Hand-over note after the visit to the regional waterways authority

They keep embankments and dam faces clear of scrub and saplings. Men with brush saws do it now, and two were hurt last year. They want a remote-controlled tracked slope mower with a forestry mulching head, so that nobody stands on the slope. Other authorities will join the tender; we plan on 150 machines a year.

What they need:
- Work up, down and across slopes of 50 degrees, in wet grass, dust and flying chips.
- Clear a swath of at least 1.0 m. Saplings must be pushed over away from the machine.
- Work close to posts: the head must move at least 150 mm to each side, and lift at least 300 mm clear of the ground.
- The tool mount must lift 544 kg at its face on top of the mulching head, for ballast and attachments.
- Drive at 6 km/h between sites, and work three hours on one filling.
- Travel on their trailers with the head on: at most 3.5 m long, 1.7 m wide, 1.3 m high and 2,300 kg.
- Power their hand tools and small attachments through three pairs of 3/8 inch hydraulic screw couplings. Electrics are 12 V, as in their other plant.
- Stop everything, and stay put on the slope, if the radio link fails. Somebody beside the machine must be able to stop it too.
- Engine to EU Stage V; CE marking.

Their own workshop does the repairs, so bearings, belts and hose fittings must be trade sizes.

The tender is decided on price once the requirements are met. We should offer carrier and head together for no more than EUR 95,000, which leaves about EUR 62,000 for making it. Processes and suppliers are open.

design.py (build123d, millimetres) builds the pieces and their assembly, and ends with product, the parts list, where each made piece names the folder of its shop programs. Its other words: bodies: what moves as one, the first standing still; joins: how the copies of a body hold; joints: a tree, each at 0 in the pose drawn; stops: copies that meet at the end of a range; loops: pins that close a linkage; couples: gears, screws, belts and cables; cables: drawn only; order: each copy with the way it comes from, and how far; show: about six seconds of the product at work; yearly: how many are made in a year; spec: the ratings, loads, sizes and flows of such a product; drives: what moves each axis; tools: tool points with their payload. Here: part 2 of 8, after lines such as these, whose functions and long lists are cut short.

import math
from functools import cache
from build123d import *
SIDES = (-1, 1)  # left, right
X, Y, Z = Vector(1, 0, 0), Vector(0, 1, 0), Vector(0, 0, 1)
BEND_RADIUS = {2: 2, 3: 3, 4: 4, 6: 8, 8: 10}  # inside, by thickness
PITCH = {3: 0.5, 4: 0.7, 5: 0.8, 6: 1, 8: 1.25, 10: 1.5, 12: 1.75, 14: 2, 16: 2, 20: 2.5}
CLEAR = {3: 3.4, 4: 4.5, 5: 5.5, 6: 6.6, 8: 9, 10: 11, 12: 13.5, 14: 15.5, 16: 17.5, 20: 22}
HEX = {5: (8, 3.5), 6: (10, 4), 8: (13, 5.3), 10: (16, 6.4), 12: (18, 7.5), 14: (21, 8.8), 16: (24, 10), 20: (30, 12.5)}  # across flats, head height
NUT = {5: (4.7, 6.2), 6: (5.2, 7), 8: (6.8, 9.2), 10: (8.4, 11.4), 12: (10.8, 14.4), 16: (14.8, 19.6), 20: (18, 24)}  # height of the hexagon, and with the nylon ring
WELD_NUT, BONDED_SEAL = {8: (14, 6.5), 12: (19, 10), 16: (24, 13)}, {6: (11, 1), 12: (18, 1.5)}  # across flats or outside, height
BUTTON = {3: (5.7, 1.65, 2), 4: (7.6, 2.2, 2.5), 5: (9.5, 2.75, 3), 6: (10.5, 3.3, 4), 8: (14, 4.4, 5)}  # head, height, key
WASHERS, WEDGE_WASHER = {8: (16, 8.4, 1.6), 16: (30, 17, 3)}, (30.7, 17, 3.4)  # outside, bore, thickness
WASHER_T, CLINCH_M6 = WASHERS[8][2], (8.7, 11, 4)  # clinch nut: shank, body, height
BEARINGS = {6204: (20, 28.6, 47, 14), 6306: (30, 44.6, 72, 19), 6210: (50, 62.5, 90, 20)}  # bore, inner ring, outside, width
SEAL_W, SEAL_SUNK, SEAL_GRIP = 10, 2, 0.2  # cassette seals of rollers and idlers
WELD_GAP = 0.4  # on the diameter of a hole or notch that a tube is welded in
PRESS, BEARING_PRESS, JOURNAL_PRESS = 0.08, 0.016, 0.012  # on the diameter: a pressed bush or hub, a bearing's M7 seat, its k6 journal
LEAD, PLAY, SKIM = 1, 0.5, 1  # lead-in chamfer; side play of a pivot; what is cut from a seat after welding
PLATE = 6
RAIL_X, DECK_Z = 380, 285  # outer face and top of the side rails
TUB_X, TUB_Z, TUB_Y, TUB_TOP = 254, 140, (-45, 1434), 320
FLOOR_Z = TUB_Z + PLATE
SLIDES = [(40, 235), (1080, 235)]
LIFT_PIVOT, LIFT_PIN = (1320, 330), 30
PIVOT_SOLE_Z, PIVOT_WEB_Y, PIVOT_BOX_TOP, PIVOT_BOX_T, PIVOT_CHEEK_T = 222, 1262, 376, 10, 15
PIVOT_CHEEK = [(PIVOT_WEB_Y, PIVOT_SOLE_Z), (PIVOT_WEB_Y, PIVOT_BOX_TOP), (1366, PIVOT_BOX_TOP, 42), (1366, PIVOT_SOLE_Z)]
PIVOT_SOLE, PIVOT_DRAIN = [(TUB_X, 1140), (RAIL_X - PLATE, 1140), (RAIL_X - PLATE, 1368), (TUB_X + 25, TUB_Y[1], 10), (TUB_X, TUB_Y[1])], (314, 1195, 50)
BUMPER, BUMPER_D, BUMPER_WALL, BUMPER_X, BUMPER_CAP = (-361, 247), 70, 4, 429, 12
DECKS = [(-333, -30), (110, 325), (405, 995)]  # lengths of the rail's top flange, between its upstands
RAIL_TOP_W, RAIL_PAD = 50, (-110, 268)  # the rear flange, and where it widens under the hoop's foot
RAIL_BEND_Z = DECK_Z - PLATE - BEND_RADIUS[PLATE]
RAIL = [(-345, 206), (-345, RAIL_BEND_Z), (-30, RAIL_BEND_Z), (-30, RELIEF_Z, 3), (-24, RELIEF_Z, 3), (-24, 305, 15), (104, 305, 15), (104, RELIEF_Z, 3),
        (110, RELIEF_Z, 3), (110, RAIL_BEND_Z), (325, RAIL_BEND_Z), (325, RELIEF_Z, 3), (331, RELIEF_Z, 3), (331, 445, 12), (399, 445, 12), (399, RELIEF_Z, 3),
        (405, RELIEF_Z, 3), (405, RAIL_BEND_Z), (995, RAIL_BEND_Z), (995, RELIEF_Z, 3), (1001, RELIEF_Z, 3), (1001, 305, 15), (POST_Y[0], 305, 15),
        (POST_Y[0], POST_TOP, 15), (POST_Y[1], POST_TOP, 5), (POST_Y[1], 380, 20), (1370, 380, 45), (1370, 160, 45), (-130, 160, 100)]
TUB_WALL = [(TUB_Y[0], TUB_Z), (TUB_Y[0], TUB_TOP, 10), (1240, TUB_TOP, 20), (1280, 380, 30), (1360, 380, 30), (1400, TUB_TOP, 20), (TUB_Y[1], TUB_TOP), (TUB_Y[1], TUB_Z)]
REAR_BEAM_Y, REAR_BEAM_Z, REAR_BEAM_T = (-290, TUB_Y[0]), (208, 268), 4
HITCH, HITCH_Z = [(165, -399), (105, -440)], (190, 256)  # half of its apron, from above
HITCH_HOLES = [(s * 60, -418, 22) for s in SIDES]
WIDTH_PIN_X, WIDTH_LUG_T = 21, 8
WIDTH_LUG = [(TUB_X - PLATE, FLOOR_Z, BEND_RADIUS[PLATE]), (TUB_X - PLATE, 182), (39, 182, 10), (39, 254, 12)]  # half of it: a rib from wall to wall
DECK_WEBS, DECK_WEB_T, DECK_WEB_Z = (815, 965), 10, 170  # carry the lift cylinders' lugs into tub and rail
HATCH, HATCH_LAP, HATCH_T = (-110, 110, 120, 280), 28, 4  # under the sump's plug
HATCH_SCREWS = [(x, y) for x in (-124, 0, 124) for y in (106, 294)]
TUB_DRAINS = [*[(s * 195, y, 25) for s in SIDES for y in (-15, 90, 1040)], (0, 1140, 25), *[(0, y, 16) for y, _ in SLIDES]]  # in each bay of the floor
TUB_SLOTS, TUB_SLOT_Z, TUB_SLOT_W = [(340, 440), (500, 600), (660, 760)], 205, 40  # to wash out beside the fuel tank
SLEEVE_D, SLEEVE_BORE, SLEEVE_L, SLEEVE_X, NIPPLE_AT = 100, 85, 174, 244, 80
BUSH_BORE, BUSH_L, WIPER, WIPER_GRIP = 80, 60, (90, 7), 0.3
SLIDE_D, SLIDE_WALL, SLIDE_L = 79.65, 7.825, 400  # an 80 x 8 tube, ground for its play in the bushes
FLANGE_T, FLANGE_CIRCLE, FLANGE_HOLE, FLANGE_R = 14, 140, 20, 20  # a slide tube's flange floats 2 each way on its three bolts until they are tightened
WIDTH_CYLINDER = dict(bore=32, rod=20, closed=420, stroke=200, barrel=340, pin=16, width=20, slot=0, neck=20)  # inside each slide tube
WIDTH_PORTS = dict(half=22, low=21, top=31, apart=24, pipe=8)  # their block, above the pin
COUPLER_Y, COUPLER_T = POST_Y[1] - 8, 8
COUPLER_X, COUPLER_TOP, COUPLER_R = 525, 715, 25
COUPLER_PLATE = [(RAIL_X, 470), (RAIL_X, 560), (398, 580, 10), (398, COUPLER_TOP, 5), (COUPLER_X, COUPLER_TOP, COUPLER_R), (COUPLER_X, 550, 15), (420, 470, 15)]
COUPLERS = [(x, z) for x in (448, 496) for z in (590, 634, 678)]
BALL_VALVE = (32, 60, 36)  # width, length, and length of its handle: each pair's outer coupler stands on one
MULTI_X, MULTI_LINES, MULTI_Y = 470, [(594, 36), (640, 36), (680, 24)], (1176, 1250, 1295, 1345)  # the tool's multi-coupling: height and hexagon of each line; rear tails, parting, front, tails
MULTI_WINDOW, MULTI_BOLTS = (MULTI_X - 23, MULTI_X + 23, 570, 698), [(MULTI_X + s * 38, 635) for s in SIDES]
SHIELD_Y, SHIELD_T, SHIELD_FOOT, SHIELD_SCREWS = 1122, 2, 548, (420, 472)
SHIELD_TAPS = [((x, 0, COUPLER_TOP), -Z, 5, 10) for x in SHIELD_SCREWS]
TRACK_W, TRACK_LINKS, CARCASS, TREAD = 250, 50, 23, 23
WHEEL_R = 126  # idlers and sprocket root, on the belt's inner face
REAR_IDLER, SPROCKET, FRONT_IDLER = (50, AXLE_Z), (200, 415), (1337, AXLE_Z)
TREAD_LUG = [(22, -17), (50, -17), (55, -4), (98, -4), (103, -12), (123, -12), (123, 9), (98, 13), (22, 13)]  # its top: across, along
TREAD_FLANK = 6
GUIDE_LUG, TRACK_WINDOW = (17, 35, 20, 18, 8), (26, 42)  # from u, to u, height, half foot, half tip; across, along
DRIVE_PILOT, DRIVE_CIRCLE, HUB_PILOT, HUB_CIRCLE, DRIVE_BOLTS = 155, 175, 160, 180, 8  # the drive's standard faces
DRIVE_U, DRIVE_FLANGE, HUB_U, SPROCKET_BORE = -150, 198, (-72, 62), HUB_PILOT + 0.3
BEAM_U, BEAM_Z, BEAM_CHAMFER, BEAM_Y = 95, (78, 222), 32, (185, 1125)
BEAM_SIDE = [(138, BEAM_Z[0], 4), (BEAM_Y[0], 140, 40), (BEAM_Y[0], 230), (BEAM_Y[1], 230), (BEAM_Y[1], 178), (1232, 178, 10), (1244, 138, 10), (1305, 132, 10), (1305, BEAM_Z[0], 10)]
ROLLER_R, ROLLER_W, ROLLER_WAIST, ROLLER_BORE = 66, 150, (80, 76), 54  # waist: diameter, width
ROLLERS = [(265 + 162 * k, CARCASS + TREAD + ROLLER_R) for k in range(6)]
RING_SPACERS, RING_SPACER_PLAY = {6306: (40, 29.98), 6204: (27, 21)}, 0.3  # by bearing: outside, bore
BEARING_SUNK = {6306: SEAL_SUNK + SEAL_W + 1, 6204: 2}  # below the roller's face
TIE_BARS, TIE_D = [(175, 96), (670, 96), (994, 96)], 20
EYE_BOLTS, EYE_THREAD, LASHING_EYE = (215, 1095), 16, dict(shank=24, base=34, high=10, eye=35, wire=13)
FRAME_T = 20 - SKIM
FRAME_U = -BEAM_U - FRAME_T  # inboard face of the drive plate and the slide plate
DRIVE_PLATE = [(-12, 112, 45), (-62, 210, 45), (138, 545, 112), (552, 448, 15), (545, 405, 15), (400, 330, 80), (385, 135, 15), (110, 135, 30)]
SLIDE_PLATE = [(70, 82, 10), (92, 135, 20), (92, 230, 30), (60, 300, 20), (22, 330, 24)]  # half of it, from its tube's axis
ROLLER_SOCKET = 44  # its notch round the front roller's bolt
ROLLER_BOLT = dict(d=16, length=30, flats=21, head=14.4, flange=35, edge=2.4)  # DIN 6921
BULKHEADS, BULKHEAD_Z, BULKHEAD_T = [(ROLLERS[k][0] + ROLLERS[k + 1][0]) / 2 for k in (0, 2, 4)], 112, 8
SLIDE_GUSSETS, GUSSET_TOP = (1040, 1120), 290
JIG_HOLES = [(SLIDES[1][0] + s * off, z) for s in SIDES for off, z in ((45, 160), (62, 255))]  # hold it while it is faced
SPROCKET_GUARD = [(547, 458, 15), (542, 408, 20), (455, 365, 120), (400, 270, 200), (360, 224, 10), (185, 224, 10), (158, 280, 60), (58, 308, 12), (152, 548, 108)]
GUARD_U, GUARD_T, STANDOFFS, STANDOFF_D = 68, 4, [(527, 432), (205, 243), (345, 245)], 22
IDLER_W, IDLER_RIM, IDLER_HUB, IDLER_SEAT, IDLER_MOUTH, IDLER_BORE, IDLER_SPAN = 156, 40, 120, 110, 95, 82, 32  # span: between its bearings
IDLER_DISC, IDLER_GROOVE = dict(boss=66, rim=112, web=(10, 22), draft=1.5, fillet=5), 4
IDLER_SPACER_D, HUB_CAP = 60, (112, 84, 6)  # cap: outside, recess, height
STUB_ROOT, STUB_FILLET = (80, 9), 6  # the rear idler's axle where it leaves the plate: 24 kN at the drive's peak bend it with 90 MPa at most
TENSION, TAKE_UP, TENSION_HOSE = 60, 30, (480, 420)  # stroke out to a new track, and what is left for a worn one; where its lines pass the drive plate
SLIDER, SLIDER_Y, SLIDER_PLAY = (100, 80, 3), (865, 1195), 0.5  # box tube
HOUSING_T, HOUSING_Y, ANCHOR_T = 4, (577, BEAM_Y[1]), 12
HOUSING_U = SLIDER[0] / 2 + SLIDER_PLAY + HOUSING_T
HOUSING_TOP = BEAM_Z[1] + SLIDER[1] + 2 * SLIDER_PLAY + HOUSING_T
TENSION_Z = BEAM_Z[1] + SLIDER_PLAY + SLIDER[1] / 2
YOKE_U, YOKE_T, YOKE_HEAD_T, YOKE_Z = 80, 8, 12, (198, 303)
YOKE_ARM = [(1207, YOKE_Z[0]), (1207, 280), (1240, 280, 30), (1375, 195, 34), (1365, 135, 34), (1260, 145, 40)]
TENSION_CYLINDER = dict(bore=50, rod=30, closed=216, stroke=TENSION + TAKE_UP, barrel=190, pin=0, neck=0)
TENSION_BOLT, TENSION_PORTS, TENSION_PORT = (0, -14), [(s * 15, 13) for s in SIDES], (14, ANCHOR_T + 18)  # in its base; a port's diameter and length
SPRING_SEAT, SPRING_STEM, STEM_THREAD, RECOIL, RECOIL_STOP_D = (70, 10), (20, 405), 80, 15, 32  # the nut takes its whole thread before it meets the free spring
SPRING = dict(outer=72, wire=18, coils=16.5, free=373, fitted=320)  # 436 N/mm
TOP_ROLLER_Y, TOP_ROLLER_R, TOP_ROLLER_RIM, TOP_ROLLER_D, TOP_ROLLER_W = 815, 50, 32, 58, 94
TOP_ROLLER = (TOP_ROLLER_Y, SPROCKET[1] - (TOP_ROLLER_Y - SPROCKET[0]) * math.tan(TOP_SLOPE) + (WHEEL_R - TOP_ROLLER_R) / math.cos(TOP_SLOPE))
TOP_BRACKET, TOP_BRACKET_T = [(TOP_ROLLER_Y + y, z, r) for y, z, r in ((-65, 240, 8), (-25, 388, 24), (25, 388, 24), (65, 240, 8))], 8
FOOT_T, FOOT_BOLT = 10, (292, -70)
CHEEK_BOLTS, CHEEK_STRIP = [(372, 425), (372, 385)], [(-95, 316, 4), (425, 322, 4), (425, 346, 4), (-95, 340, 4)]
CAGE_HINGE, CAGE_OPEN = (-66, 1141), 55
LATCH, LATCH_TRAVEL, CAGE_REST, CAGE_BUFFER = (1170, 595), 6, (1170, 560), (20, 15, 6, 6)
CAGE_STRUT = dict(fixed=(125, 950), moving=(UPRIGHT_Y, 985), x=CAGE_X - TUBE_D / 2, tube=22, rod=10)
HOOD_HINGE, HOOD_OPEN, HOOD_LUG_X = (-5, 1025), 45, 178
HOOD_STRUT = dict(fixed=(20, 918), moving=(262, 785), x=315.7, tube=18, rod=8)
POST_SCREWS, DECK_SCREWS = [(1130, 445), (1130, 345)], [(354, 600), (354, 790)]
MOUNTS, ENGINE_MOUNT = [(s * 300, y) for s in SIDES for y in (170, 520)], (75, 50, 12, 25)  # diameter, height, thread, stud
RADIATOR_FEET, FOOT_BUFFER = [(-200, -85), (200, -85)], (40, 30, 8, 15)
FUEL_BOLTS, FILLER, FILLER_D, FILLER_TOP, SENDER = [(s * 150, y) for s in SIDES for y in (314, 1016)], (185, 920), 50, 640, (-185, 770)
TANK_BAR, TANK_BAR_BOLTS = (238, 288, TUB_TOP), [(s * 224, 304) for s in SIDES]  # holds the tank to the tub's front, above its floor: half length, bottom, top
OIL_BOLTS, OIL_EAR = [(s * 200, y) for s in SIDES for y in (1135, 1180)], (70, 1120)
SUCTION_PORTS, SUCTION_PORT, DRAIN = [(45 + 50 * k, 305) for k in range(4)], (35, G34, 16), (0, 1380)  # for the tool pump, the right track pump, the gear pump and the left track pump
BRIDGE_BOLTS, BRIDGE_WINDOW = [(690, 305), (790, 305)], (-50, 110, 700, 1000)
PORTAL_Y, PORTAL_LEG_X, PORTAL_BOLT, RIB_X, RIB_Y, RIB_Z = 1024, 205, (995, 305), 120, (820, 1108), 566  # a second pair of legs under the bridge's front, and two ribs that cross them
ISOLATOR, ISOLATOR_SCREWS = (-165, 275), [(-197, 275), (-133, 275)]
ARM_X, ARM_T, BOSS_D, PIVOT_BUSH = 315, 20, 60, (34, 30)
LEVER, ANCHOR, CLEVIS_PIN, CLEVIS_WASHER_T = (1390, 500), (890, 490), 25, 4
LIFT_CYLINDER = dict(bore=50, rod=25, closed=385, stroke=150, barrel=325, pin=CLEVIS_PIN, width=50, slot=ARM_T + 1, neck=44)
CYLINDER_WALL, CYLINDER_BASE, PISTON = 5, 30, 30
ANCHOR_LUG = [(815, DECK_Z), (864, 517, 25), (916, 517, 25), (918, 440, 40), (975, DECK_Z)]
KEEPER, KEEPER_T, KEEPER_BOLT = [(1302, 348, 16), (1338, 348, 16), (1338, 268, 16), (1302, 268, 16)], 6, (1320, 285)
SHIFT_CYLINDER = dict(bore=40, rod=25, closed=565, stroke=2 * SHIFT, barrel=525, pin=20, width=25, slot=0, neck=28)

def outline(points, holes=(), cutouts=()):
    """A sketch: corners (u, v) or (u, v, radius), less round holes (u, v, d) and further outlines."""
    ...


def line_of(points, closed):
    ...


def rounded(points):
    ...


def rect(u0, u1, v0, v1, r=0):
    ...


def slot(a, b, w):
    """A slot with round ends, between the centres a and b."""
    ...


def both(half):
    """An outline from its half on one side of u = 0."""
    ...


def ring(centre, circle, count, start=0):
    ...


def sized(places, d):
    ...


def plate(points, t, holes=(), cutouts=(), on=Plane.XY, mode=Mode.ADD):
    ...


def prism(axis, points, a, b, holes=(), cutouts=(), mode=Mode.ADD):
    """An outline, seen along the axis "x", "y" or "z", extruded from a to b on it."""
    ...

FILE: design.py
def bent(axis, line, t, a, b, r=None):
    """Folded sheet from its middle line, seen along the bends."""
    r, corners = r or BEND_RADIUS[t], [Vector(*p[:2]) for p in line]
    ways = [(q - p).normalized() for p, q in zip(corners, corners[1:])]
    faces = {1: [], -1: []}
    for p, before, after in zip(corners, [ways[0], *ways], [*ways, ways[-1]]):
        turn = before.cross(after).Z
        out = Z.cross(before + after) / (1 + before.dot(after)) * (t / 2)
        for side, face in faces.items():
            face.append((p.X + side * out.X, p.Y + side * out.Y, 0 if abs(turn) < 1e-9 else r if turn * side > 0 else r + t))
    prism(axis, faces[1] + faces[-1][::-1], a, b)


def cut(axis, places, d, a, b):
    """Holes along an axis, from a to b."""
    spot = {"x": lambda p, w: (w, *p), "y": lambda p, w: (p[0], w, p[1]), "z": lambda p, w: (*p, w)}[axis]
    add([Solid.make_cylinder(d / 2, abs(b - a), Plane(spot(p, a), z_dir=Vector(spot(p, b)) - Vector(spot(p, a)))) for p in places], mode=Mode.SUBTRACT)


def pierce(holes, wall):
    """Holes (place, d) through a wall that lies under each place."""
    add([place * Solid.make_cylinder(d / 2, wall + 6, Plane.XY.offset(-wall - 3)) for place, d in holes], mode=Mode.SUBTRACT)


def tap(holes):
    """Blind threads (mouth, way in, size, depth), each with its core hole and drill point."""
    for mouth, way, d, depth in holes:
        core, deep = (d - PITCH[d]) / 2, depth + 3 * PITCH[d]
        section = rounded([(0, 0), (d / 2, 0), (d / 2, depth), (core, depth), (core, deep), (0, deep + 0.6 * core)])
        add(at(mouth, way) * Solid.revolve(Plane.XZ * section, 360, Axis.Z), mode=Mode.SUBTRACT)


def at(point, way=Z, across=None):
    """The place with its origin at the point and its z along the way."""
    return Plane(Vector(point), x_dir=across, z_dir=way).location


def grown(points, by):
    """An outline moved outward."""
    corners = [Vector(*p[:2]) for p in points]
    sense = math.copysign(by, sum(a.cross(b).Z for a, b in zip(corners, [*corners[1:], corners[0]]))) * math.copysign(1, by)
    moved = []
    for k, p in enumerate(corners):
        before, after = (p - corners[k - 1]).normalized(), (corners[(k + 1) % len(corners)] - p).normalized()
        q = p - Z.cross(before + after) / (1 + before.dot(after)) * sense
        moved.append((q.X, q.Y, points[k][2] + by if any(points[k][2:]) else 0))
    return moved


def tapered(points, height, angle, on=Plane.XY):
    """A solid on an outline, its walls leaning in by the angle."""
    body = Solid.extrude(rounded(points), Z * height)
    return on * body.draft(body.faces().filter_by(Plane.XY, reverse=True), Plane.XY, angle)


def girth(wheels):
    """The face that a belt closes round circles (centre, radius), given anticlockwise."""
    centres, radii, outs, edges = [Vector(*c) for c, _ in wheels], [r for _, r in wheels], [], []
    for k in range(len(wheels)):
        span = centres[k] - centres[k - 1]
        lean = (radii[k - 1] - radii[k]) / span.length
        outs.append(span.normalized() * lean + span.normalized().cross(Z) * math.sqrt(1 - lean ** 2))
    for k, (on, off) in enumerate(zip(outs, [*outs[1:], outs[0]])):
        middle = (off - on).cross(Z).normalized()
        edges += [Edge.make_line(centres[k - 1] + on * radii[k - 1], centres[k] + on * radii[k]), Edge.make_three_point_arc(*(centres[k] + way * radii[k] for way in (on, middle, off)))]
    return Face(Wire(edges))


def oval(a, b, ra, rb):
    return girth([(b, rb), (a, ra)])


def tube_profile(d, bore, length, start=0, lead=LEAD / 2):
    end = start + length
    inside = [(bore / 2 + lead, end), (bore / 2, end - lead), (bore / 2, start + lead), (bore / 2 + lead, start)] if bore else [(0, end), (0, start)]
    return [(d / 2 - lead, start), (d / 2, start + lead), (d / 2, end - lead), (d / 2 - lead, end), *inside]


def mirrored(half):
    """A turned profile from its half above z = 0."""
    return [*half, *[(p[0], -p[1], *p[2:]) for p in half[::-1]]]


def box_tube(axis, u0, u1, v0, v1, wall, a, b):
    prism(axis, rect(u0, u1, v0, v1, 2 * wall), a, b, cutouts=[rect(u0 + wall, u1 - wall, v0 + wall, v1 - wall, wall)])


def swung(point, pivot, angle):
    """A point (y, z) turned about a pivot."""
    v = Vector(point[0] - pivot[0], point[1] - pivot[1]).rotate(Axis.Z, angle)
    return pivot[0] + v.X, pivot[1] + v.Y


def lathe(profile, mode=Mode.ADD):
    """Revolves corners (radius, z) about z."""
    revolve(Plane.XZ * outline(profile), Axis.Z, mode=mode)


def pipe(points, d, wall=0, radius=0, mode=Mode.ADD):
    """Rod or tube along straights through the points, with bends of one radius."""
    path = line_of([(Vector(p), radius) for p in points], False)
    mouth = Plane(Vector(points[0]), z_dir=Vector(points[1]) - Vector(points[0]))
    add(Solid.sweep(Face(Wire.make_circle(d / 2, mouth), [Wire.make_circle(d / 2 - wall, mouth)] if wall else []), path), mode=mode)


def rod(a, b, d, mode=Mode.ADD):
    add(Solid.make_cylinder(d / 2, (Vector(b) - Vector(a)).length, Plane(a, z_dir=Vector(b) - Vector(a))), mode=mode)


def block(x0, x1, y0, y1, z0, z1, r=0, mode=Mode.ADD):
    """A box between its faces, its edges rounded by r."""
    box = Solid.make_box(x1 - x0, y1 - y0, z1 - z0, Plane((x0, y0, z0)))
    add(box.fillet(r, box.edges()) if r else box, mode=mode)


def hexagon(a, b, flats, mode=Mode.ADD):
    on = Plane(a, z_dir=Vector(b) - Vector(a))
    plate(ring((0, 0), flats / math.cos(math.pi / 6), 6), (Vector(b) - Vector(a)).length, on=on, mode=mode)


def turned(profile, threads=()):
    with BuildPart() as part:
        lathe(profile)
        tap(threads)
    return part.part


def side_plate(points, t, holes=(), cutouts=()):
    """A flat plate that stands lengthwise, from x = 0 to t."""
    with BuildPart() as part:
        prism("x", points, 0, t, holes, cutouts)
    return part.part


def end_taps(length, d, depth):
    return [(Z * (s * length / 2), Z * -s, d, depth) for s in SIDES]


# ---------------------------------------------------------------- standard parts
@cache
def make_bolt(d, length):
    """ISO 4017."""
    flats, head = HEX[d]
    with BuildPart() as bolt:
        hexagon((0, 0, 0), (0, 0, head), flats)
        lathe([(0, 0), (flats * 0.6, 0), (flats * 0.6, head - flats * 0.07), (flats * 0.48, head), (0, head)], Mode.INTERSECT)
        lathe([(0, 0), (d / 2, 0), (d / 2, 0.6 - length), (d / 2 - 0.6, -length), (0, -length)])
    return bolt.part


@cache
def make_roller_bolt():
    d, length, flats, head, flange, edge = ROLLER_BOLT.values()
    with BuildPart() as bolt:
        hexagon((0, 0, 0), (0, 0, head), flats)
        lathe([(0, 0), (flats * 0.6, 0), (flats * 0.6, head - flats * 0.07), (flats * 0.48, head), (0, head)], Mode.INTERSECT)
        lathe([(0, 2 * edge), (flats / 2 - 1, 2 * edge), (flange / 2, edge), (flange / 2, 0), (d / 2, 0), (d / 2, 0.6 - length), (d / 2 - 0.6, -length), (0, -length)])
    return bolt.part


@cache
def make_washer(d):
    """ISO 7089."""
    return washer(*WASHERS[d])


@cache
def make_clinch_nut(d):
    shank, body, high = CLINCH_M6
    return turned([(d / 2, -0.9), (shank / 2, -0.9), (shank / 2, 0), (body / 2, 0), (body / 2, high), (d / 2, high)])


@cache
def make_nut(d):
    """ISO 7040, with a nylon insert."""
    flats, (steel, high) = HEX[d][0], NUT[d]
    with BuildPart() as nut:
        hexagon((0, 0, 0), (0, 0, steel), flats)
        lathe([(0, steel), (flats * 0.47, steel), (flats * 0.4, high), (0, high)])
        cut("z", [(0, 0)], d, 0, high)
    return nut.part


@cache
def make_weld_nut(d):
    """DIN 929. Its pilot and weld pips are left off."""
    flats, high = WELD_NUT[d]
    with BuildPart() as nut:
        hexagon((0, 0, 0), (0, 0, high), flats)
        cut("z", [(0, 0)], d, 0, high)
    return nut.part


@cache
def make_bonded_seal(d):
    return washer(BONDED_SEAL[d][0], d + 0.7, BONDED_SEAL[d][1])


@cache
def make_grease_nipple():
    """DIN 71412 A, M6."""
    with BuildPart() as nipple:
        lathe([(0, -5.5), (3, -5.5), (3, 3), (2.2, 4), (2.2, 6), (3.25, 7.5), (2, 10.5), (0, 10.5)])
        hexagon((0, 0, 0), (0, 0, 3), 7)
    return nipple.part


@cache
def make_screw(d, length):
    """ISO 7380."""
    head, high, key = BUTTON[d]
    with BuildPart() as screw:
        lathe([(0, high), (head * 0.2, high), (head * 0.42, high * 0.6), (head / 2, high * 0.15), (head / 2, 0), (d / 2, 0), (d / 2, 0.4 - length), (d / 2 - 0.4, -length), (0, -length)])
        hexagon((0, 0, high * 0.4), (0, 0, high), key, Mode.SUBTRACT)
    return screw.part


@cache
def make_tapping_screw(d, length):
    return turned([(0, d * 0.75), (d * 0.6, d * 0.75), (d * 0.95, d * 0.45), (d * 0.95, 0), (d / 2, 0), (d / 2, d / 2 - length), (0, -length)])


@cache
def make_inner_ring(number):
    bore, shoulder, _, width = BEARINGS[number]
    return turned(tube_profile(shoulder, bore, width, lead=LEAD))


@cache
def make_outer_ring(number):
    """With its balls and both seals."""
    _, shoulder, outside, width = BEARINGS[number]
    seal, inner = outside / 2 - 4, shoulder / 2 + 0.05
    return turned([(inner, 0.4), (seal, 0.4), (seal, 0), (outside / 2 - 0.5, 0), (outside / 2, 0.5), (outside / 2, width - 0.5), (outside / 2 - 0.5, width), (seal, width), (seal, width - 0.4), (inner, width - 0.4)])


@cache
def make_buffer(d, high, thread, stud):
    """Rubber mount, with a stud below and a tapped hole above."""
    with BuildPart() as buffer:
        lathe([(0, -stud), (thread / 2, -stud), (thread / 2, 0), (d / 2, 0), (d / 2, 2), (d * 0.45, high / 2), (d / 2, high - 2), (d / 2, high), (0, high)])
        cut("z", [(0, 0)], thread, high, high * 0.45)
    return buffer.part


@cache
def make_eye_bolt():
    """Its eye swivels into the line of the lashing."""
    shank, base, high, eye, wire = LASHING_EYE.values()
    with BuildPart() as bolt:
        lathe([(0, -shank), (EYE_THREAD / 2, -shank), (EYE_THREAD / 2, 0), (base / 2, 0), (base / 2 - 2, high), (0, high)])
        with Locations(Pos(0, 0, high + eye / 2 + wire / 2) * Rot(90, 0, 0)):
            Torus((eye + wire) / 2, wire / 2)
    return bolt.part


def cylinder_end(size, z, way):
    """An eye or a fork, its pin along x."""
    pin, half = size["pin"], size["width"] / 2
    prism("x", [(-pin, z - way * pin, pin), (pin, z - way * pin, pin), (pin, z + way * size["neck"]), (-pin, z + way * size["neck"])], -half, half, [(0, z, pin + 0.2)])
    if size["slot"]:
        block(-size["slot"] / 2, size["slot"] / 2, -pin, pin, *sorted((z - way * pin, z + way * (size["neck"] - 6))), mode=Mode.SUBTRACT)


def cylinder_barrel(size, ports=True):
    """Welded double-acting cylinder, along z from its rear pin."""
    outer, floor = size["bore"] / 2 + CYLINDER_WALL, size["neck"] + CYLINDER_BASE
    gland, rod_r = floor + PISTON + size["stroke"], size["rod"] / 2 + 0.05
    with BuildPart() as barrel:
        lathe([(0, size["neck"]), (outer - 2, size["neck"]), (outer, size["neck"] + 2), (outer, size["barrel"] - 2), (outer - 2, size["barrel"]), (rod_r, size["barrel"]),
               (rod_r, gland), (size["bore"] / 2, gland), (size["bore"] / 2, floor), (0, floor)])
        if size["pin"]:
            cylinder_end(size, 0, 1)
        for z in (floor - 8, gland + 12) if ports else ():
            hexagon((0, outer - 3, z), (0, outer + 14, z), 22)
    return barrel.part


def cylinder_rod(size, eye=True):
    floor = size["neck"] + CYLINDER_BASE
    end = size["closed"] - size["neck"] * eye
    with BuildPart() as piston:
        lathe([(0, floor), (size["bore"] / 2 - 0.05, floor), (size["bore"] / 2 - 0.05, floor + PISTON), (size["rod"] / 2, floor + PISTON), (size["rod"] / 2, end), (0, end)])
        if eye:
            cylinder_end(size, size["closed"], -1)
    return piston.part


@cache
def make_width_barrel():
    """Both ports are in a block on its eye, where a spanner reaches them above the lugs; its own pipe feeds the gland end, inside the slide tube."""
    (half, low, top, apart, feed), neck, gland = WIDTH_PORTS.values(), WIDTH_CYLINDER["neck"], WIDTH_CYLINDER["barrel"] - 40
    plain, eye = cylinder_barrel(WIDTH_CYLINDER, ports=False), WIDTH_CYLINDER["width"] / 2
    with BuildPart() as barrel:
        add(plain)
        prism("z", both([(eye, 14), (eye, low), (half, low), (half, top, 3)]), -12, neck - 2)
        rod((0, (low + top) / 2, 0), (0, (low + top) / 2, gland), feed)
        block(-6, 6, low - 3, top - 1, gland - 8, gland + 8)
        cut("y", [(s * apart / 2, 0) for s in SIDES], 10, top, top - 7)
    return barrel.part


@cache
def make_width_rod():
    with BuildPart() as piston:
        add(cylinder_rod(WIDTH_CYLINDER, eye=False))
        cut("z", [(0, 0)], 12, WIDTH_CYLINDER["closed"], WIDTH_CYLINDER["closed"] - 25)
    return piston.part


@cache
def make_tension_barrel():
    """Both ports are in its base, and stand out behind the anchor, where a spanner reaches them."""
    plain = cylinder_barrel(TENSION_CYLINDER, ports=False)
    with BuildPart() as barrel:
        add(plain)
        cut("z", [TENSION_BOLT], 12, 0, 24)
        for u, v in TENSION_PORTS:
            rod((u, v, 0), (u, v, -TENSION_PORT[1]), TENSION_PORT[0])
    return barrel.part


@cache
def make_tension_rod():
    """It ends in the recoil spring's seat and stem. The stem's shoulder stops the yoke before the coils close."""
    seat = TENSION_CYLINDER["closed"] + SPRING_SEAT[1]
    with BuildPart() as piston:
        add(cylinder_rod(TENSION_CYLINDER, eye=False))
        rod((0, 0, TENSION_CYLINDER["closed"]), (0, 0, seat), SPRING_SEAT[0])
        rod((0, 0, seat), (0, 0, seat + SPRING["fitted"] - RECOIL), RECOIL_STOP_D)
        rod((0, 0, seat), (0, 0, seat + SPRING_STEM[1]), SPRING_STEM[0])
    return piston.part


@cache
def make_lift_barrel():
    return cylinder_barrel(LIFT_CYLINDER)


@cache
def make_lift_rod():
    return cylinder_rod(LIFT_CYLINDER)


def make_shift_barrel():
    return cylinder_barrel(SHIFT_CYLINDER)


def make_shift_rod():
    return cylinder_rod(SHIFT_CYLINDER)


def strut_lengths(strut, hinge, angle):
    """A gas strut's length with its lid shut, and its stroke to the open lid."""
    shut = math.dist(strut["fixed"], strut["moving"])
    return shut, math.dist(strut["fixed"], swung(strut["moving"], hinge, angle)) - shut


def strut_eye(z, way):
    prism("x", [(-8, z - way * 8, 8), (8, z - way * 8, 8), (8, z + way * 20), (-8, z + way * 20)], -5, 5, [(0, z, 8.1)])


def strut_tube(strut, hinge, angle):
    shut, stroke = strut_lengths(strut, hinge, angle)
    outer, guide = strut["tube"] / 2, strut["rod"] / 2 + 0.1
    with BuildPart() as tube:
        lathe([(0, 20), (outer, 20, 3), (outer, shut - 70, 2), (guide, shut - 70), (guide, 45 + stroke), (outer - 2, 45 + stroke), (outer - 2, 28), (0, 28)])
        strut_eye(0, 1)
    return tube.part


def strut_rod(strut, hinge, angle):
    shut, piston = strut_lengths(strut, hinge, angle)[0], strut["tube"] / 2 - 2.1
    with BuildPart() as plunger:
        lathe([(0, 35), (piston, 35), (piston, 45), (strut["rod"] / 2, 45), (strut["rod"] / 2, shut - 20), (0, shut - 20)])
        strut_eye(shut, -1)
    return plunger.part


@cache
def make_cage_strut_tube():
    return strut_tube(CAGE_STRUT, CAGE_HINGE, CAGE_OPEN)


@cache
def make_cage_strut_rod():
    return strut_rod(CAGE_STRUT, CAGE_HINGE, CAGE_OPEN)


@cache
def make_hood_strut_tube():
    return strut_tube(HOOD_STRUT, HOOD_HINGE, HOOD_OPEN)


@cache
def make_hood_strut_rod():
    return strut_rod(HOOD_STRUT, HOOD_HINGE, HOOD_OPEN)


# ---------------------------------------------------------------- chassis
def make_tub():
    wall, floor = TUB_X - PLATE / 2, TUB_Z + PLATE / 2
    holes = [*sized(SLIDES, SLEEVE_D + WELD_GAP), (*LIFT_PIVOT, LIFT_PIN + 0.3), *sized([*BRIDGE_BOLTS, PORTAL_BOLT], CLEAR[8])]
    with BuildPart() as tub:
        bent("y", [(-wall, 400), (-wall, floor), (wall, floor), (wall, 400)], PLATE, *TUB_Y)
        prism("x", TUB_WALL, -TUB_X, TUB_X, holes, [slot((a, TUB_SLOT_Z), (b, TUB_SLOT_Z), TUB_SLOT_W) for a, b in TUB_SLOTS], Mode.INTERSECT)
        prism("z", rect(*HATCH, 20), TUB_Z, FLOOR_Z, mode=Mode.SUBTRACT)
        cut("z", FUEL_BOLTS + OIL_BOLTS + HATCH_SCREWS, 6, TUB_Z, FLOOR_Z)
        for x, y, d in [(*DRAIN, 26), *TUB_DRAINS]:
            cut("z", [(x, y)], d, TUB_Z, FLOOR_Z)
    return tub.part


def make_belly_hatch():
    with BuildPart() as hatch:
        prism("z", grown(rect(*HATCH, 2), HATCH_LAP), TUB_Z - HATCH_T, TUB_Z, sized(HATCH_SCREWS, CLEAR[6]))
    return hatch.part


def tub_end(top, holes=()):
    with BuildPart() as end:
        prism("y", both([(TUB_X - PLATE, FLOOR_Z, BEND_RADIUS[PLATE]), (TUB_X - PLATE, top)]), 0, PLATE, holes)
    return end.part


def make_tub_front():
    return tub_end(TUB_TOP, sized(ISOLATOR_SCREWS, 6) + sized(TANK_BAR_BOLTS, CLEAR[10]))


def make_tub_rear():
    return tub_end(DECK_Z)


@cache
def chassis_rail():
    middle, top, bend = RAIL_X - PLATE / 2, DECK_Z - PLATE / 2, RAIL_X - PLATE - BEND_RADIUS[PLATE]
    with BuildPart() as rail:
        prism("x", RAIL, RAIL_X - PLATE, RAIL_X, [(*BUMPER, BUMPER_D + WELD_GAP), *sized(SLIDES, SLEEVE_D + WELD_GAP), (*LIFT_PIVOT, LIFT_PIN + 0.3), (*KEEPER_BOLT, 6),
                                                   *sized(CHEEK_BOLTS, CLEAR[10]), *sized(POST_SCREWS, CLEAR[6])])
        for (rear, front), inner in zip(DECKS, (RAIL_X - RAIL_TOP_W, TUB_X, TUB_X)):
            bent("y", [(middle, RAIL_BEND_Z), (middle, top), (inner, top)], PLATE, rear, front)
        prism("z", rect(RAIL_PAD[1], bend, RAIL_PAD[0], DECKS[0][1]), DECK_Z - PLATE, DECK_Z)
        cut("z", [FOOT_BOLT, *MOUNTS[2:]], CLEAR[12], DECK_Z - PLATE, DECK_Z)
        cut("z", DECK_SCREWS, CLEAR[8], DECK_Z - PLATE, DECK_Z)
    return rail.part


def make_right_rail():
    return chassis_rail()


def make_left_rail():
    plain = chassis_rail()
    with BuildPart() as rail:
        add(plain.mirror(Plane.YZ))
        cut("x", [LATCH], 12, -RAIL_X, PLATE - RAIL_X)
        cut("x", [CAGE_REST], 6, -RAIL_X, PLATE - RAIL_X)
    return rail.part


def make_rear_beam():
    (rear, front), (low, top), half = REAR_BEAM_Y, REAR_BEAM_Z, REAR_BEAM_T / 2
    with BuildPart() as beam:
        bent("x", [(rear + half, low), (rear + half, top - half), (front - half, top - half), (front - half, low)], REAR_BEAM_T, PLATE - RAIL_X, RAIL_X - PLATE)
        cut("z", RADIATOR_FEET, CLEAR[8], top - REAR_BEAM_T, top)
    return beam.part


def make_bumper():
    with BuildPart() as bumper:
        pipe([(0, 0, -BUMPER_X), (0, 0, BUMPER_X)], BUMPER_D, BUMPER_WALL)
    return bumper.part


@cache
def make_bumper_cap():
    spigot = BUMPER_D / 2 - BUMPER_WALL - 0.3
    return turned([(0, -5), (spigot - LEAD, -5), (spigot, LEAD - 5), (spigot, 0), (BUMPER_D / 2, 0), (BUMPER_D / 2, BUMPER_CAP, 9), (0, BUMPER_CAP)])


def make_hitch_apron():
    with BuildPart() as apron:
        bent("z", both(HITCH), PLATE, *HITCH_Z)
    return apron.part


def make_hitch_top():
    (side, front), (corner, rear), lap = *HITCH, PLATE / 2
    with BuildPart() as top:
        prism("z", both([(side + lap, BUMPER[0] - BUMPER_D / 2 + 1), (side + lap, front - lap), (corner + 1, rear - lap, 14)]), HITCH_Z[1], HITCH_Z[1] + PLATE, HITCH_HOLES)
    return top.part


@cache
def make_width_lug():
    with BuildPart() as lug:
        prism("y", both(WIDTH_LUG), 0, WIDTH_LUG_T, [(s * WIDTH_PIN_X, SLIDES[0][1], 16.3) for s in SIDES])
    return lug.part


@cache
def make_deck_web():
    half = (RAIL_X - PLATE - TUB_X) / 2
    with BuildPart() as web:
        prism("y", both([(half, DECK_WEB_Z), (half, DECK_Z - PLATE, BEND_RADIUS[PLATE])]), 0, DECK_WEB_T)
    return web.part


@cache
def make_anchor_lug():
    return side_plate(ANCHOR_LUG, ARM_T, [(*ANCHOR, CLEVIS_PIN + 0.2)])


@cache
def make_pivot_cheek():
    """Is welded on with a pin through it and both walls. The small hole clears the keeper's bolt."""
    return side_plate(PIVOT_CHEEK, PIVOT_CHEEK_T, [(*LIFT_PIVOT, LIFT_PIN + 0.3), (*KEEPER_BOLT, PIVOT_CHEEK_T)])


@cache
def make_pivot_web():
    with BuildPart() as web:
        prism("y", both([((RAIL_X - PLATE - TUB_X) / 2, z) for z in (PIVOT_SOLE_Z, PIVOT_BOX_TOP)]), PIVOT_WEB_Y - PIVOT_BOX_T, PIVOT_WEB_Y)
    return web.part


@cache
def make_pivot_sole():
    with BuildPart() as sole:
        prism("z", PIVOT_SOLE, -PIVOT_BOX_T / 2, PIVOT_BOX_T / 2, [PIVOT_DRAIN])
    return sole.part


@cache
def make_sleeve():
    """Bored in line with its fellow after welding. The room between its two bushes holds grease."""
    outer, seat, bore, near, far = SLEEVE_D / 2, WIPER[0] / 2, SLEEVE_BORE / 2, WIPER[1], SLEEVE_L - WIPER[1]
    with BuildPart() as sleeve:
        lathe([(outer - LEAD, 0), (outer, LEAD), (outer, SLEEVE_L - LEAD), (outer - LEAD, SLEEVE_L), (seat, SLEEVE_L), (seat, far), (bore, far), (bore, near), (seat, near), (seat, 0)])
        cut("x", [(0, NIPPLE_AT)], 6, SLEEVE_BORE / 2 - 1, SLEEVE_D / 2)
    return sleeve.part


@cache
def make_slide_bush():
    """Pressed in as far as the floor of the wiper's seat."""
    bore, seat, top = BUSH_BORE / 2, (SLEEVE_BORE + PRESS) / 2, -WIPER[1]
    end = top - BUSH_L
    return turned([(bore, end), (seat - LEAD, end), (seat, end + LEAD), (seat, top - LEAD), (seat - LEAD, top), (bore, top)])


@cache
def make_wiper():
    """ISO 6195 B: its steel case is pressed into the sleeve."""
    return turned(rect((SLIDE_D - WIPER_GRIP) / 2, (WIPER[0] + PRESS) / 2, -WIPER[1], 0))


def make_coupler_plate():
    with BuildPart() as bracket:
        prism("y", COUPLER_PLATE, -COUPLER_T / 2, COUPLER_T / 2, sized(COUPLERS, 20))
        tap(SHIELD_TAPS)
    return bracket.part


def make_multi_plate():
    with BuildPart() as bracket:
        prism("y", COUPLER_PLATE, COUPLER_Y, COUPLER_Y + COUPLER_T, sized(MULTI_BOLTS, CLEAR[8]), [rect(*MULTI_WINDOW, 12)])
    return bracket.part


MULTI_TAPS = [((x, COUPLER_Y + COUPLER_T, z), Y, 8, 14) for x, z in MULTI_BOLTS]


def make_multi_coupling():
    """Both halves, drawn shut by the lever's two cam discs; its button frees the lever."""
    (rear, parting, front, tails), face, low, top = MULTI_Y, COUPLER_Y + COUPLER_T, MULTI_WINDOW[2] - 4, MULTI_WINDOW[3] + 4
    with BuildPart() as coupling:
        block(MULTI_X - 48, MULTI_X + 48, face, face + 18, low + 30, top - 30, 4)
        block(MULTI_X - 32, MULTI_X + 32, face, parting, low, top, 5)
        block(MULTI_X - 32, MULTI_X + 32, parting + 1, front, low, top, 5)
        for z, flats in MULTI_LINES:
            rod((MULTI_X, rear, z), (MULTI_X, tails, z), flats - 6)
            for start in (rear + 6, front, tails - 22):
                hexagon((MULTI_X, start, z), (MULTI_X, start + 16, z), flats)
        for a, b in ((low - 7, low), (top, top + 7)):
            rod((MULTI_X, parting + 5, a), (MULTI_X, parting + 5, b), 72)
        hexagon((MULTI_X, parting + 5, top), (MULTI_X, parting + 5, top + 13), 17)
        pipe([(MULTI_X - 20, parting + 5, top - 6), (MULTI_X - 56, parting + 5, top - 6), (MULTI_X - 56, parting + 5, low + 6), (MULTI_X - 20, parting + 5, low + 6)], 10, radius=14)
        add(at((MULTI_X - 56, parting + 5, top - 30), -X) * turned([(0, 0), (5, 0), (5, 8), (11, 8), (11, 20, 7), (0, 20)]))
        plain_taps(MULTI_TAPS)
    return coupling.part


def make_coupler_shield():
    side, top = -COUPLER_X - SHIELD_T / 2, COUPLER_TOP + SHIELD_T / 2
    with BuildPart() as shield:
        bent("y", [(side, SHIELD_FOOT), (side, top), (-COUPLER_PLATE[3][0], top)], SHIELD_T, SHIELD_Y, COUPLER_Y + 2 * COUPLER_T, COUPLER_R)
        cut("z", [(-x, COUPLER_Y + COUPLER_T / 2) for x in SHIELD_SCREWS], CLEAR[5], COUPLER_TOP, COUPLER_TOP + SHIELD_T)
    return shield.part


@cache
def make_coupler():
    """Screw coupling with its plug and hose tail, on a bulkhead thread."""
    with BuildPart() as coupler:
        lathe([(0, -30), (8, -30), (8, -12), (10, -12), (10, 0), (13, 0), (13, 16), (16, 18), (16, 52), (12, 54), (12, 80), (9, 82), (9, 92), (11, 92), (11, 120), (0, 120)])
        for start, end, flats in ((0, 10, 30), (58, 70, 27), (74, 86, 24)):
            hexagon((0, 0, start), (0, 0, end), flats)
    return coupler.part


@cache
def make_valved_coupler():
    """On a ball valve that shuts its pair. The short handle turns clear of its neighbours."""
    (wide, long, handle), plain = BALL_VALVE, make_coupler()
    half, middle = wide / 2, long / 2
    with BuildPart() as coupler:
        add(Pos(0, 0, long) * plain)
        lathe([(0, -30), (8, -30), (8, -12), (10, -12), (10, 1), (0, 1)])
        block(-half, half, -half, half, 0, long)
        rod((half - 1, 0, middle), (half + 10, 0, middle), 10)
        block(half + 8, half + 14, -5, 5, middle - handle / 2, middle + handle / 2)
    return coupler.part


# ---------------------------------------------------------------- track units
def belt_line(radius):
    """The closed line round the three wheels, from the middle of the sprocket's wrap."""
    centres = [Vector(0, *c) for c in (SPROCKET, REAR_IDLER, FRONT_IDLER)]
    outs = [(b - a).normalized().cross(X) for a, b in zip(centres, [*centres[1:], centres[0]])]
    first = (outs[0] + outs[2]).normalized()

    def arc(centre, a, b):
        return Edge.make_three_point_arc(centre + a * radius, centre + (a + b).normalized() * radius, centre + b * radius)

    edges = [arc(centres[0], first, outs[0])]
    for k in range(3):
        following = centres[(k + 1) % 3]
        edges += [Edge.make_line(centres[k] + outs[k] * radius, following + outs[k] * radius), arc(following, outs[k], outs[k + 1] if k < 2 else first)]
    return Wire(edges)

@cache
def make_track():
    """Rubber track on steel cords and forged links."""
    half, (near, far, high, foot, tip) = CARCASS / 2, GUIDE_LUG
    line = belt_line(WHEEL_R + half)

    def station(k):
        point, along = line.position_at(k / TRACK_LINKS), line.tangent_at(k / TRACK_LINKS)
        return at(point, along.cross(X), X)

    def face(points, z):
        return Wire.make_polygon([(u, v, z) for u, v in points])

    lug = Solid.make_loft([face([(u - 2 * (u < 30), v + math.copysign(TREAD_FLANK, v)) for u, v in TREAD_LUG], half - 4),
                           face([(u - 6 * (u > 120), v) for u, v in TREAD_LUG], half + TREAD)], ruled=True)
    guide = Solid.make_loft([face([(near, -foot), (far, -foot), (far, foot), (near, foot)], 2 - half), face([(near, -tip), (far - 4, -tip), (far - 4, tip), (near, tip)], -half - high)], ruled=True)
    window = Solid.make_box(*TRACK_WINDOW, 2 * CARCASS, Plane((-TRACK_WINDOW[0] / 2, -TRACK_WINDOW[1] / 2, -CARCASS)))
    with BuildPart() as track:
        add(Solid.extrude(Face(belt_line(WHEEL_R + CARCASS), [belt_line(WHEEL_R)]).moved(Pos(-TRACK_W / 2, 0, 0)), X * TRACK_W))
        add([station(k + 0.5) * Rot(0, 0, turn) * body for k in range(TRACK_LINKS) for turn in (0, 180) for body in (lug, guide)])
        add([station(k) * window for k in range(TRACK_LINKS)], mode=Mode.SUBTRACT)
    return track.part


@cache
def make_track_beam():
    side, top = BEAM_U - PLATE / 2, BEAM_Z[1] - PLATE / 2
    with BuildPart() as beam:
        bent("y", both([(side, BEAM_Z[0]), (side, top - BEAM_CHAMFER), (side - BEAM_CHAMFER, top)]), PLATE, BEAM_SIDE[0][0], BEAM_SIDE[-1][0])
        prism("x", BEAM_SIDE, -BEAM_U, BEAM_U, sized(ROLLERS, CLEAR[16]) + sized(TIE_BARS, CLEAR[10]), mode=Mode.INTERSECT)
        for s in SIDES:
            for y in EYE_BOLTS:
                place = Plane(eye_place(s, y))
                rod(place.origin, place.origin - place.z_dir * PLATE, CLEAR[EYE_THREAD], Mode.SUBTRACT)
    return beam.part


def eye_place(s, y):
    out = Vector(s, 0, 1).normalized()
    return at(Vector(s * (BEAM_U - PLATE / 2 - BEAM_CHAMFER / 2), y, BEAM_Z[1] - PLATE / 2 - BEAM_CHAMFER / 2) + out * (PLATE / 2), out, Y)


DRIVE_RING, HUB_RING, FLANGE_RING = ring((0, 0), DRIVE_CIRCLE, DRIVE_BOLTS, 22.5), ring((0, 0), HUB_CIRCLE, DRIVE_BOLTS, 22.5), ring((0, 0), FLANGE_CIRCLE, 3, 90)


def about(centre, places):
    return [(centre[0] + u, centre[1] + v) for u, v in places]


@cache
def make_drive_plate(t=FRAME_T):
    """Its inboard side and the slide plate's are faced as one after welding."""
    return side_plate(DRIVE_PLATE, t, [(*SPROCKET, DRIVE_PILOT + 0.3), *sized(about(SPROCKET, DRIVE_RING), CLEAR[10]), (*REAR_IDLER, IDLER_SPACER_D + WELD_GAP),
                                       (*SLIDES[0], CLEAR[12]), *sized(about(SLIDES[0], FLANGE_RING), 16), *sized(STANDOFFS, CLEAR[10]), (*TENSION_HOSE, 30)])


@cache
def make_slide_plate(t=FRAME_T):
    return side_plate([(SLIDES[1][0] + y, z, r) for y, z, r in both(SLIDE_PLATE)], t,
                      [(*SLIDES[1], CLEAR[12]), *sized(about(SLIDES[1], FLANGE_RING), 16), *sized(JIG_HOLES, CLEAR[10])], [slot(ROLLERS[-1], (ROLLERS[-1][0], 0), ROLLER_SOCKET)])


def beam_corner(inset):
    """Where the beam's chamfer meets its side and its top, on the face that lies so far inside its outer one."""
    cut_back = BEAM_CHAMFER + (PLATE / 2 - inset) * (1 - math.tan(math.pi / 8))
    return [(BEAM_U - inset, BEAM_Z[1] - inset - cut_back, BEND_RADIUS[PLATE] + PLATE - inset), (BEAM_U - inset - cut_back, BEAM_Z[1] - inset, BEND_RADIUS[PLATE] + PLATE - inset)]


@cache
def make_bulkhead():
    with BuildPart() as bulkhead:
        prism("y", both([(BEAM_U - PLATE, BULKHEAD_Z), *beam_corner(PLATE)]), -BULKHEAD_T / 2, BULKHEAD_T / 2)
    return bulkhead.part


@cache
def make_slide_gusset():
    (side, low, _), top = beam_corner(0)
    with BuildPart() as gusset:
        prism("y", [(side, low + 12), (side - 12, low + 12), top, (HOUSING_U, BEAM_Z[1]), (HOUSING_U, GUSSET_TOP), (side, GUSSET_TOP)], -BULKHEAD_T / 2, BULKHEAD_T / 2)
    return gusset.part


@cache
def make_slide_flange(t=FLANGE_T):
    """Faced square to its tube after welding. Its bolts are tightened with the track slid home, so that both tubes take their places from the bushes."""
    return side_plate(sized(ring((0, 0), FLANGE_CIRCLE + 4 * FLANGE_R, 3, 90), FLANGE_R), t, [(0, 0, SLIDE_D + WELD_GAP), *sized(FLANGE_RING, FLANGE_HOLE)])


def slide_tube(length):
    with BuildPart() as tube:
        pipe([(0, 0, 0), (0, 0, length)], SLIDE_D, SLIDE_WALL)
    return tube.part


@cache
def make_slide_tube():
    return slide_tube(SLIDE_L)


@cache
def make_tension_housing():
    side, top = HOUSING_U - HOUSING_T / 2, HOUSING_TOP - HOUSING_T / 2
    with BuildPart() as housing:
        bent("y", both([(side, BEAM_Z[1]), (side, top)]), HOUSING_T, *HOUSING_Y)
    return housing.part


@cache
def make_tension_anchor():
    side = HOUSING_U - HOUSING_T
    with BuildPart() as anchor:
        prism("y", both([(side, BEAM_Z[1]), (side, HOUSING_TOP - HOUSING_T, BEND_RADIUS[HOUSING_T])]), HOUSING_Y[0], HOUSING_Y[0] + ANCHOR_T,
              [(u, TENSION_Z + v, d) for u, v, d in [(*TENSION_BOLT, CLEAR[12]), *sized(TENSION_PORTS, TENSION_PORT[0] + 2)]])
    return anchor.part


@cache
def make_roller_bracket():
    return side_plate(TOP_BRACKET, TOP_BRACKET_T, [(*TOP_ROLLER, CLEAR[12])])


@cache
def make_sprocket_guard():
    return side_plate(SPROCKET_GUARD, GUARD_T, sized(STANDOFFS, CLEAR[10]))


@cache
def make_standoff():
    length = BEAM_U + GUARD_U
    return turned(tube_profile(STANDOFF_D, 0, length, -length / 2), end_taps(length, 10, 20))


@cache
def make_tie_bar():
    length = 2 * (BEAM_U - PLATE)
    return turned(tube_profile(TIE_D, 0, length, -length / 2), end_taps(length, 10, 20))


def race(width, bearing):
    """From a roller's middle to its bearing."""
    return width / 2 - BEARING_SUNK[bearing] - BEARINGS[bearing][3]


def seated_bore(width, bearing, bore):
    """The inside of a wheel's upper half: a bearing's seat, and its shoulder."""
    seat, shoulder = (BEARINGS[bearing][2] - BEARING_PRESS) / 2, race(width, bearing)
    return [(seat + LEAD, width / 2), (seat, width / 2 - LEAD), (seat, shoulder), (bore / 2, shoulder)]


def wheel(half):
    """Closes a wheel's upper half, given from outside to inside."""
    return turned([*half, *[(p[0], -p[1], *p[2:]) for p in half[::-1]]])


@cache
def make_roller():
    waist, gap = ROLLER_WAIST[0] / 2, ROLLER_WAIST[1] / 2
    return wheel([(waist, gap), (ROLLER_R, gap), (ROLLER_R, ROLLER_W / 2 - 2), (ROLLER_R - 2, ROLLER_W / 2), *seated_bore(ROLLER_W, 6306, ROLLER_BORE)])


@cache
def make_top_roller():
    return wheel([(TOP_ROLLER_R, TOP_ROLLER_RIM / 2 - LEAD), (TOP_ROLLER_R - LEAD, TOP_ROLLER_RIM / 2), (TOP_ROLLER_D / 2, TOP_ROLLER_RIM / 2), (TOP_ROLLER_D / 2, TOP_ROLLER_W / 2),
                  *seated_bore(TOP_ROLLER_W, 6204, 40)])


def roller_axle(length, width, bearing, thread):
    journal, shoulder = (BEARINGS[bearing][0] + JOURNAL_PRESS) / 2, race(width, bearing)
    return turned(mirrored([(BEARINGS[bearing][0] / 2 + 2.5, shoulder), (journal, shoulder), (journal, length / 2 - LEAD), (journal - LEAD, length / 2), (0, length / 2)]), end_taps(length, thread, 1.75 * thread))


@cache
def make_roller_axle():
    return roller_axle(2 * (BEAM_U - PLATE), ROLLER_W, 6306, 16)


@cache
def make_top_roller_axle():
    return roller_axle(2 * HOUSING_U, TOP_ROLLER_W, 6204, 12)


def ring_spacer(bearing, room, lead=0):
    """Hands a roller's side load on from the inner ring to the frame."""
    length = room + BEARING_SUNK[bearing] - RING_SPACER_PLAY
    return turned(tube_profile(*RING_SPACERS[bearing], length, lead=lead)) if lead else washer(*RING_SPACERS[bearing], length)


def cassette_seal(shaft, seat):
    return washer(seat + SEAL_GRIP, shaft - SEAL_GRIP, SEAL_W)


@cache
def make_roller_seal():
    return cassette_seal(RING_SPACERS[6306][0], BEARINGS[6306][2])


@cache
def make_idler_seal():
    return cassette_seal(IDLER_SPACER_D, IDLER_MOUTH)


@cache
def make_roller_spacer():
    """Pressed on the journal: it stands with the axle against the seal's drag, and no water passes under it."""
    return ring_spacer(6306, BEAM_U - PLATE - ROLLER_W / 2, LEAD)


@cache
def make_top_roller_spacer():
    return ring_spacer(6204, HOUSING_U - TOP_ROLLER_W / 2)


@cache
def make_idler_hub():
    seat, shoulder, end, mouth, bore = (IDLER_SEAT - 0.1) / 2, IDLER_W / 2 - IDLER_RIM, IDLER_W / 2, IDLER_MOUTH / 2, (BEARINGS[6210][2] - BEARING_PRESS) / 2
    return wheel([(IDLER_HUB / 2, shoulder), (seat, shoulder), (seat, end - IDLER_GROOVE), (seat - IDLER_GROOVE, end), (mouth + LEAD, end), (mouth, end - LEAD), (mouth, shoulder + mouth - bore), (bore, shoulder),
                  (bore, IDLER_SPAN / 2), (IDLER_BORE / 2, IDLER_SPAN / 2)])


def idler_section(stock=0):
    """Half a section of the dished disc; with stock, as cast."""
    boss, rim, (low, high), r = IDLER_DISC["boss"], IDLER_DISC["rim"], IDLER_DISC["web"], IDLER_DISC["fillet"]
    lean, bottom, top, parting = math.tan(math.radians(IDLER_DISC["draft"])), -stock, IDLER_RIM + stock, (low + high) / 2
    upper, lower = (top - high) * lean, (low - bottom) * lean
    bore, tread = IDLER_SEAT / 2, WHEEL_R
    outside = [(tread + stock, bottom), (tread + stock + 1, parting), (tread + stock, top)] if stock else [(tread - 2, bottom), (tread, 2), (tread, top - 2), (tread - 2, top)]
    inside = [(bore - stock, top), (bore - stock - 1, parting), (bore - stock, bottom)] if stock else [(bore + IDLER_GROOVE, top), (bore, top - IDLER_GROOVE), (bore, LEAD), (bore + LEAD, bottom)]
    return [(boss - lower, bottom), (boss, low, r), (rim, low, r), (rim + lower, bottom), *outside, (rim + upper, top), (rim, high, r), (boss, high, r), (boss - upper, top), *inside]


@cache
def make_idler_disc():
    return turned(idler_section())


IDLER_RACE = IDLER_SPAN / 2 + BEARINGS[6210][3]  # outer face of an idler's bearing


@cache
def make_stub_axle():
    """Welded to both sides of the drive plate; its spigot ends below the faced side."""
    journal, collar, (root, high), start, end = BEARINGS[6210][0] / 2, IDLER_SPACER_D / 2, STUB_ROOT, FRAME_U + 3, IDLER_RACE - 0.5
    return turned([(0, start), (collar - LEAD, start), (collar, start + LEAD), (collar, -BEAM_U), (root / 2, -BEAM_U), (root / 2, high - BEAM_U), (collar, high - BEAM_U, STUB_FILLET),
                   (collar, -IDLER_RACE - LEAD), (collar - LEAD, -IDLER_RACE), (journal, -IDLER_RACE, LEAD), (journal, end - LEAD), (journal - LEAD, end), (0, end)], [(Z * end, -Z, 16, 32)])


@cache
def make_front_axle():
    return turned(tube_profile(BEARINGS[6210][0], 0, 2 * YOKE_U, -YOKE_U, LEAD), end_taps(2 * YOKE_U, 16, 28))


@cache
def make_bearing_spacer():
    return turned(tube_profile(IDLER_SPACER_D, BEARINGS[6210][0] + 0.3, IDLER_SPAN, -IDLER_SPAN / 2))


@cache
def make_yoke_spacer():
    return turned(tube_profile(IDLER_SPACER_D, BEARINGS[6210][0] + 0.3, YOKE_U - IDLER_RACE))


def washer(d, hole, t):
    with BuildPart() as disc:
        Cylinder(d / 2, t, align=(Align.CENTER, Align.CENTER, Align.MIN))
        cut("z", [(0, 0)], hole, 0, t)
    return disc.part


@cache
def make_axle_washer():
    return washer(IDLER_SPACER_D, CLEAR[16], PLATE)


@cache
def make_hub_cap():
    (outside, recess, high), plug = HUB_CAP, (IDLER_MOUTH + PRESS) / 2
    return turned([(0, -1), (plug - 8, -1), (plug - 8, -10), (plug - LEAD, -10), (plug, LEAD - 10), (plug, 0), (outside / 2, 0), (outside / 2, high - 2), (outside / 2 - 2, high),
                   (recess / 2, high), (recess / 2, high / 2), (0, high / 2)])


@cache
def make_slider():
    with BuildPart() as slider:
        box_tube("y", -SLIDER[0] / 2, SLIDER[0] / 2, TENSION_Z - SLIDER[1] / 2, TENSION_Z + SLIDER[1] / 2, SLIDER[2], *SLIDER_Y)
    return slider.part


@cache
def make_yoke_head():
    with BuildPart() as head:
        prism("y", rect(-YOKE_U - YOKE_T, YOKE_U + YOKE_T, *YOKE_Z, 6), SLIDER_Y[1], SLIDER_Y[1] + YOKE_HEAD_T, [(0, TENSION_Z, SPRING_STEM[0] + 1)])
    return head.part


@cache
def make_yoke_arm():
    return side_plate(YOKE_ARM, YOKE_T, [(*FRONT_IDLER, CLEAR[16])])


@cache
def make_recoil_spring():
    """As fitted, its ends ground."""
    outer, wire, long = SPRING["outer"], SPRING["wire"], SPRING["fitted"]
    coil = Edge.make_helix(long / SPRING["coils"], long, (outer - wire) / 2)
    with BuildPart() as spring:
        add(Solid.sweep(Face(Wire.make_circle(wire / 2, Plane(coil @ 0, z_dir=coil % 0))), coil, is_frenet=True))
        block(-outer, outer, -outer, outer, 0, long, mode=Mode.INTERSECT)
    return spring.part


@cache
def make_drive_motor():
    """The standing part of the drive: piston motor, brake, flange and spindle."""
    with BuildPart() as motor:
        lathe([(0, DRIVE_U), (66, DRIVE_U), (74, DRIVE_U + 8), (74, FRAME_U), (DRIVE_PILOT / 2, FRAME_U + 2), (DRIVE_PILOT / 2, -BEAM_U), (DRIVE_FLANGE / 2, -BEAM_U),
               (DRIVE_FLANGE / 2, 17 - BEAM_U), (78, 17 - BEAM_U), (78, HUB_U[0] - 0.5), (55, HUB_U[0] - 0.5), (55, 10), (0, 10)])
        cut("z", DRIVE_RING, 10, -BEAM_U, 17 - BEAM_U)
    return motor.part
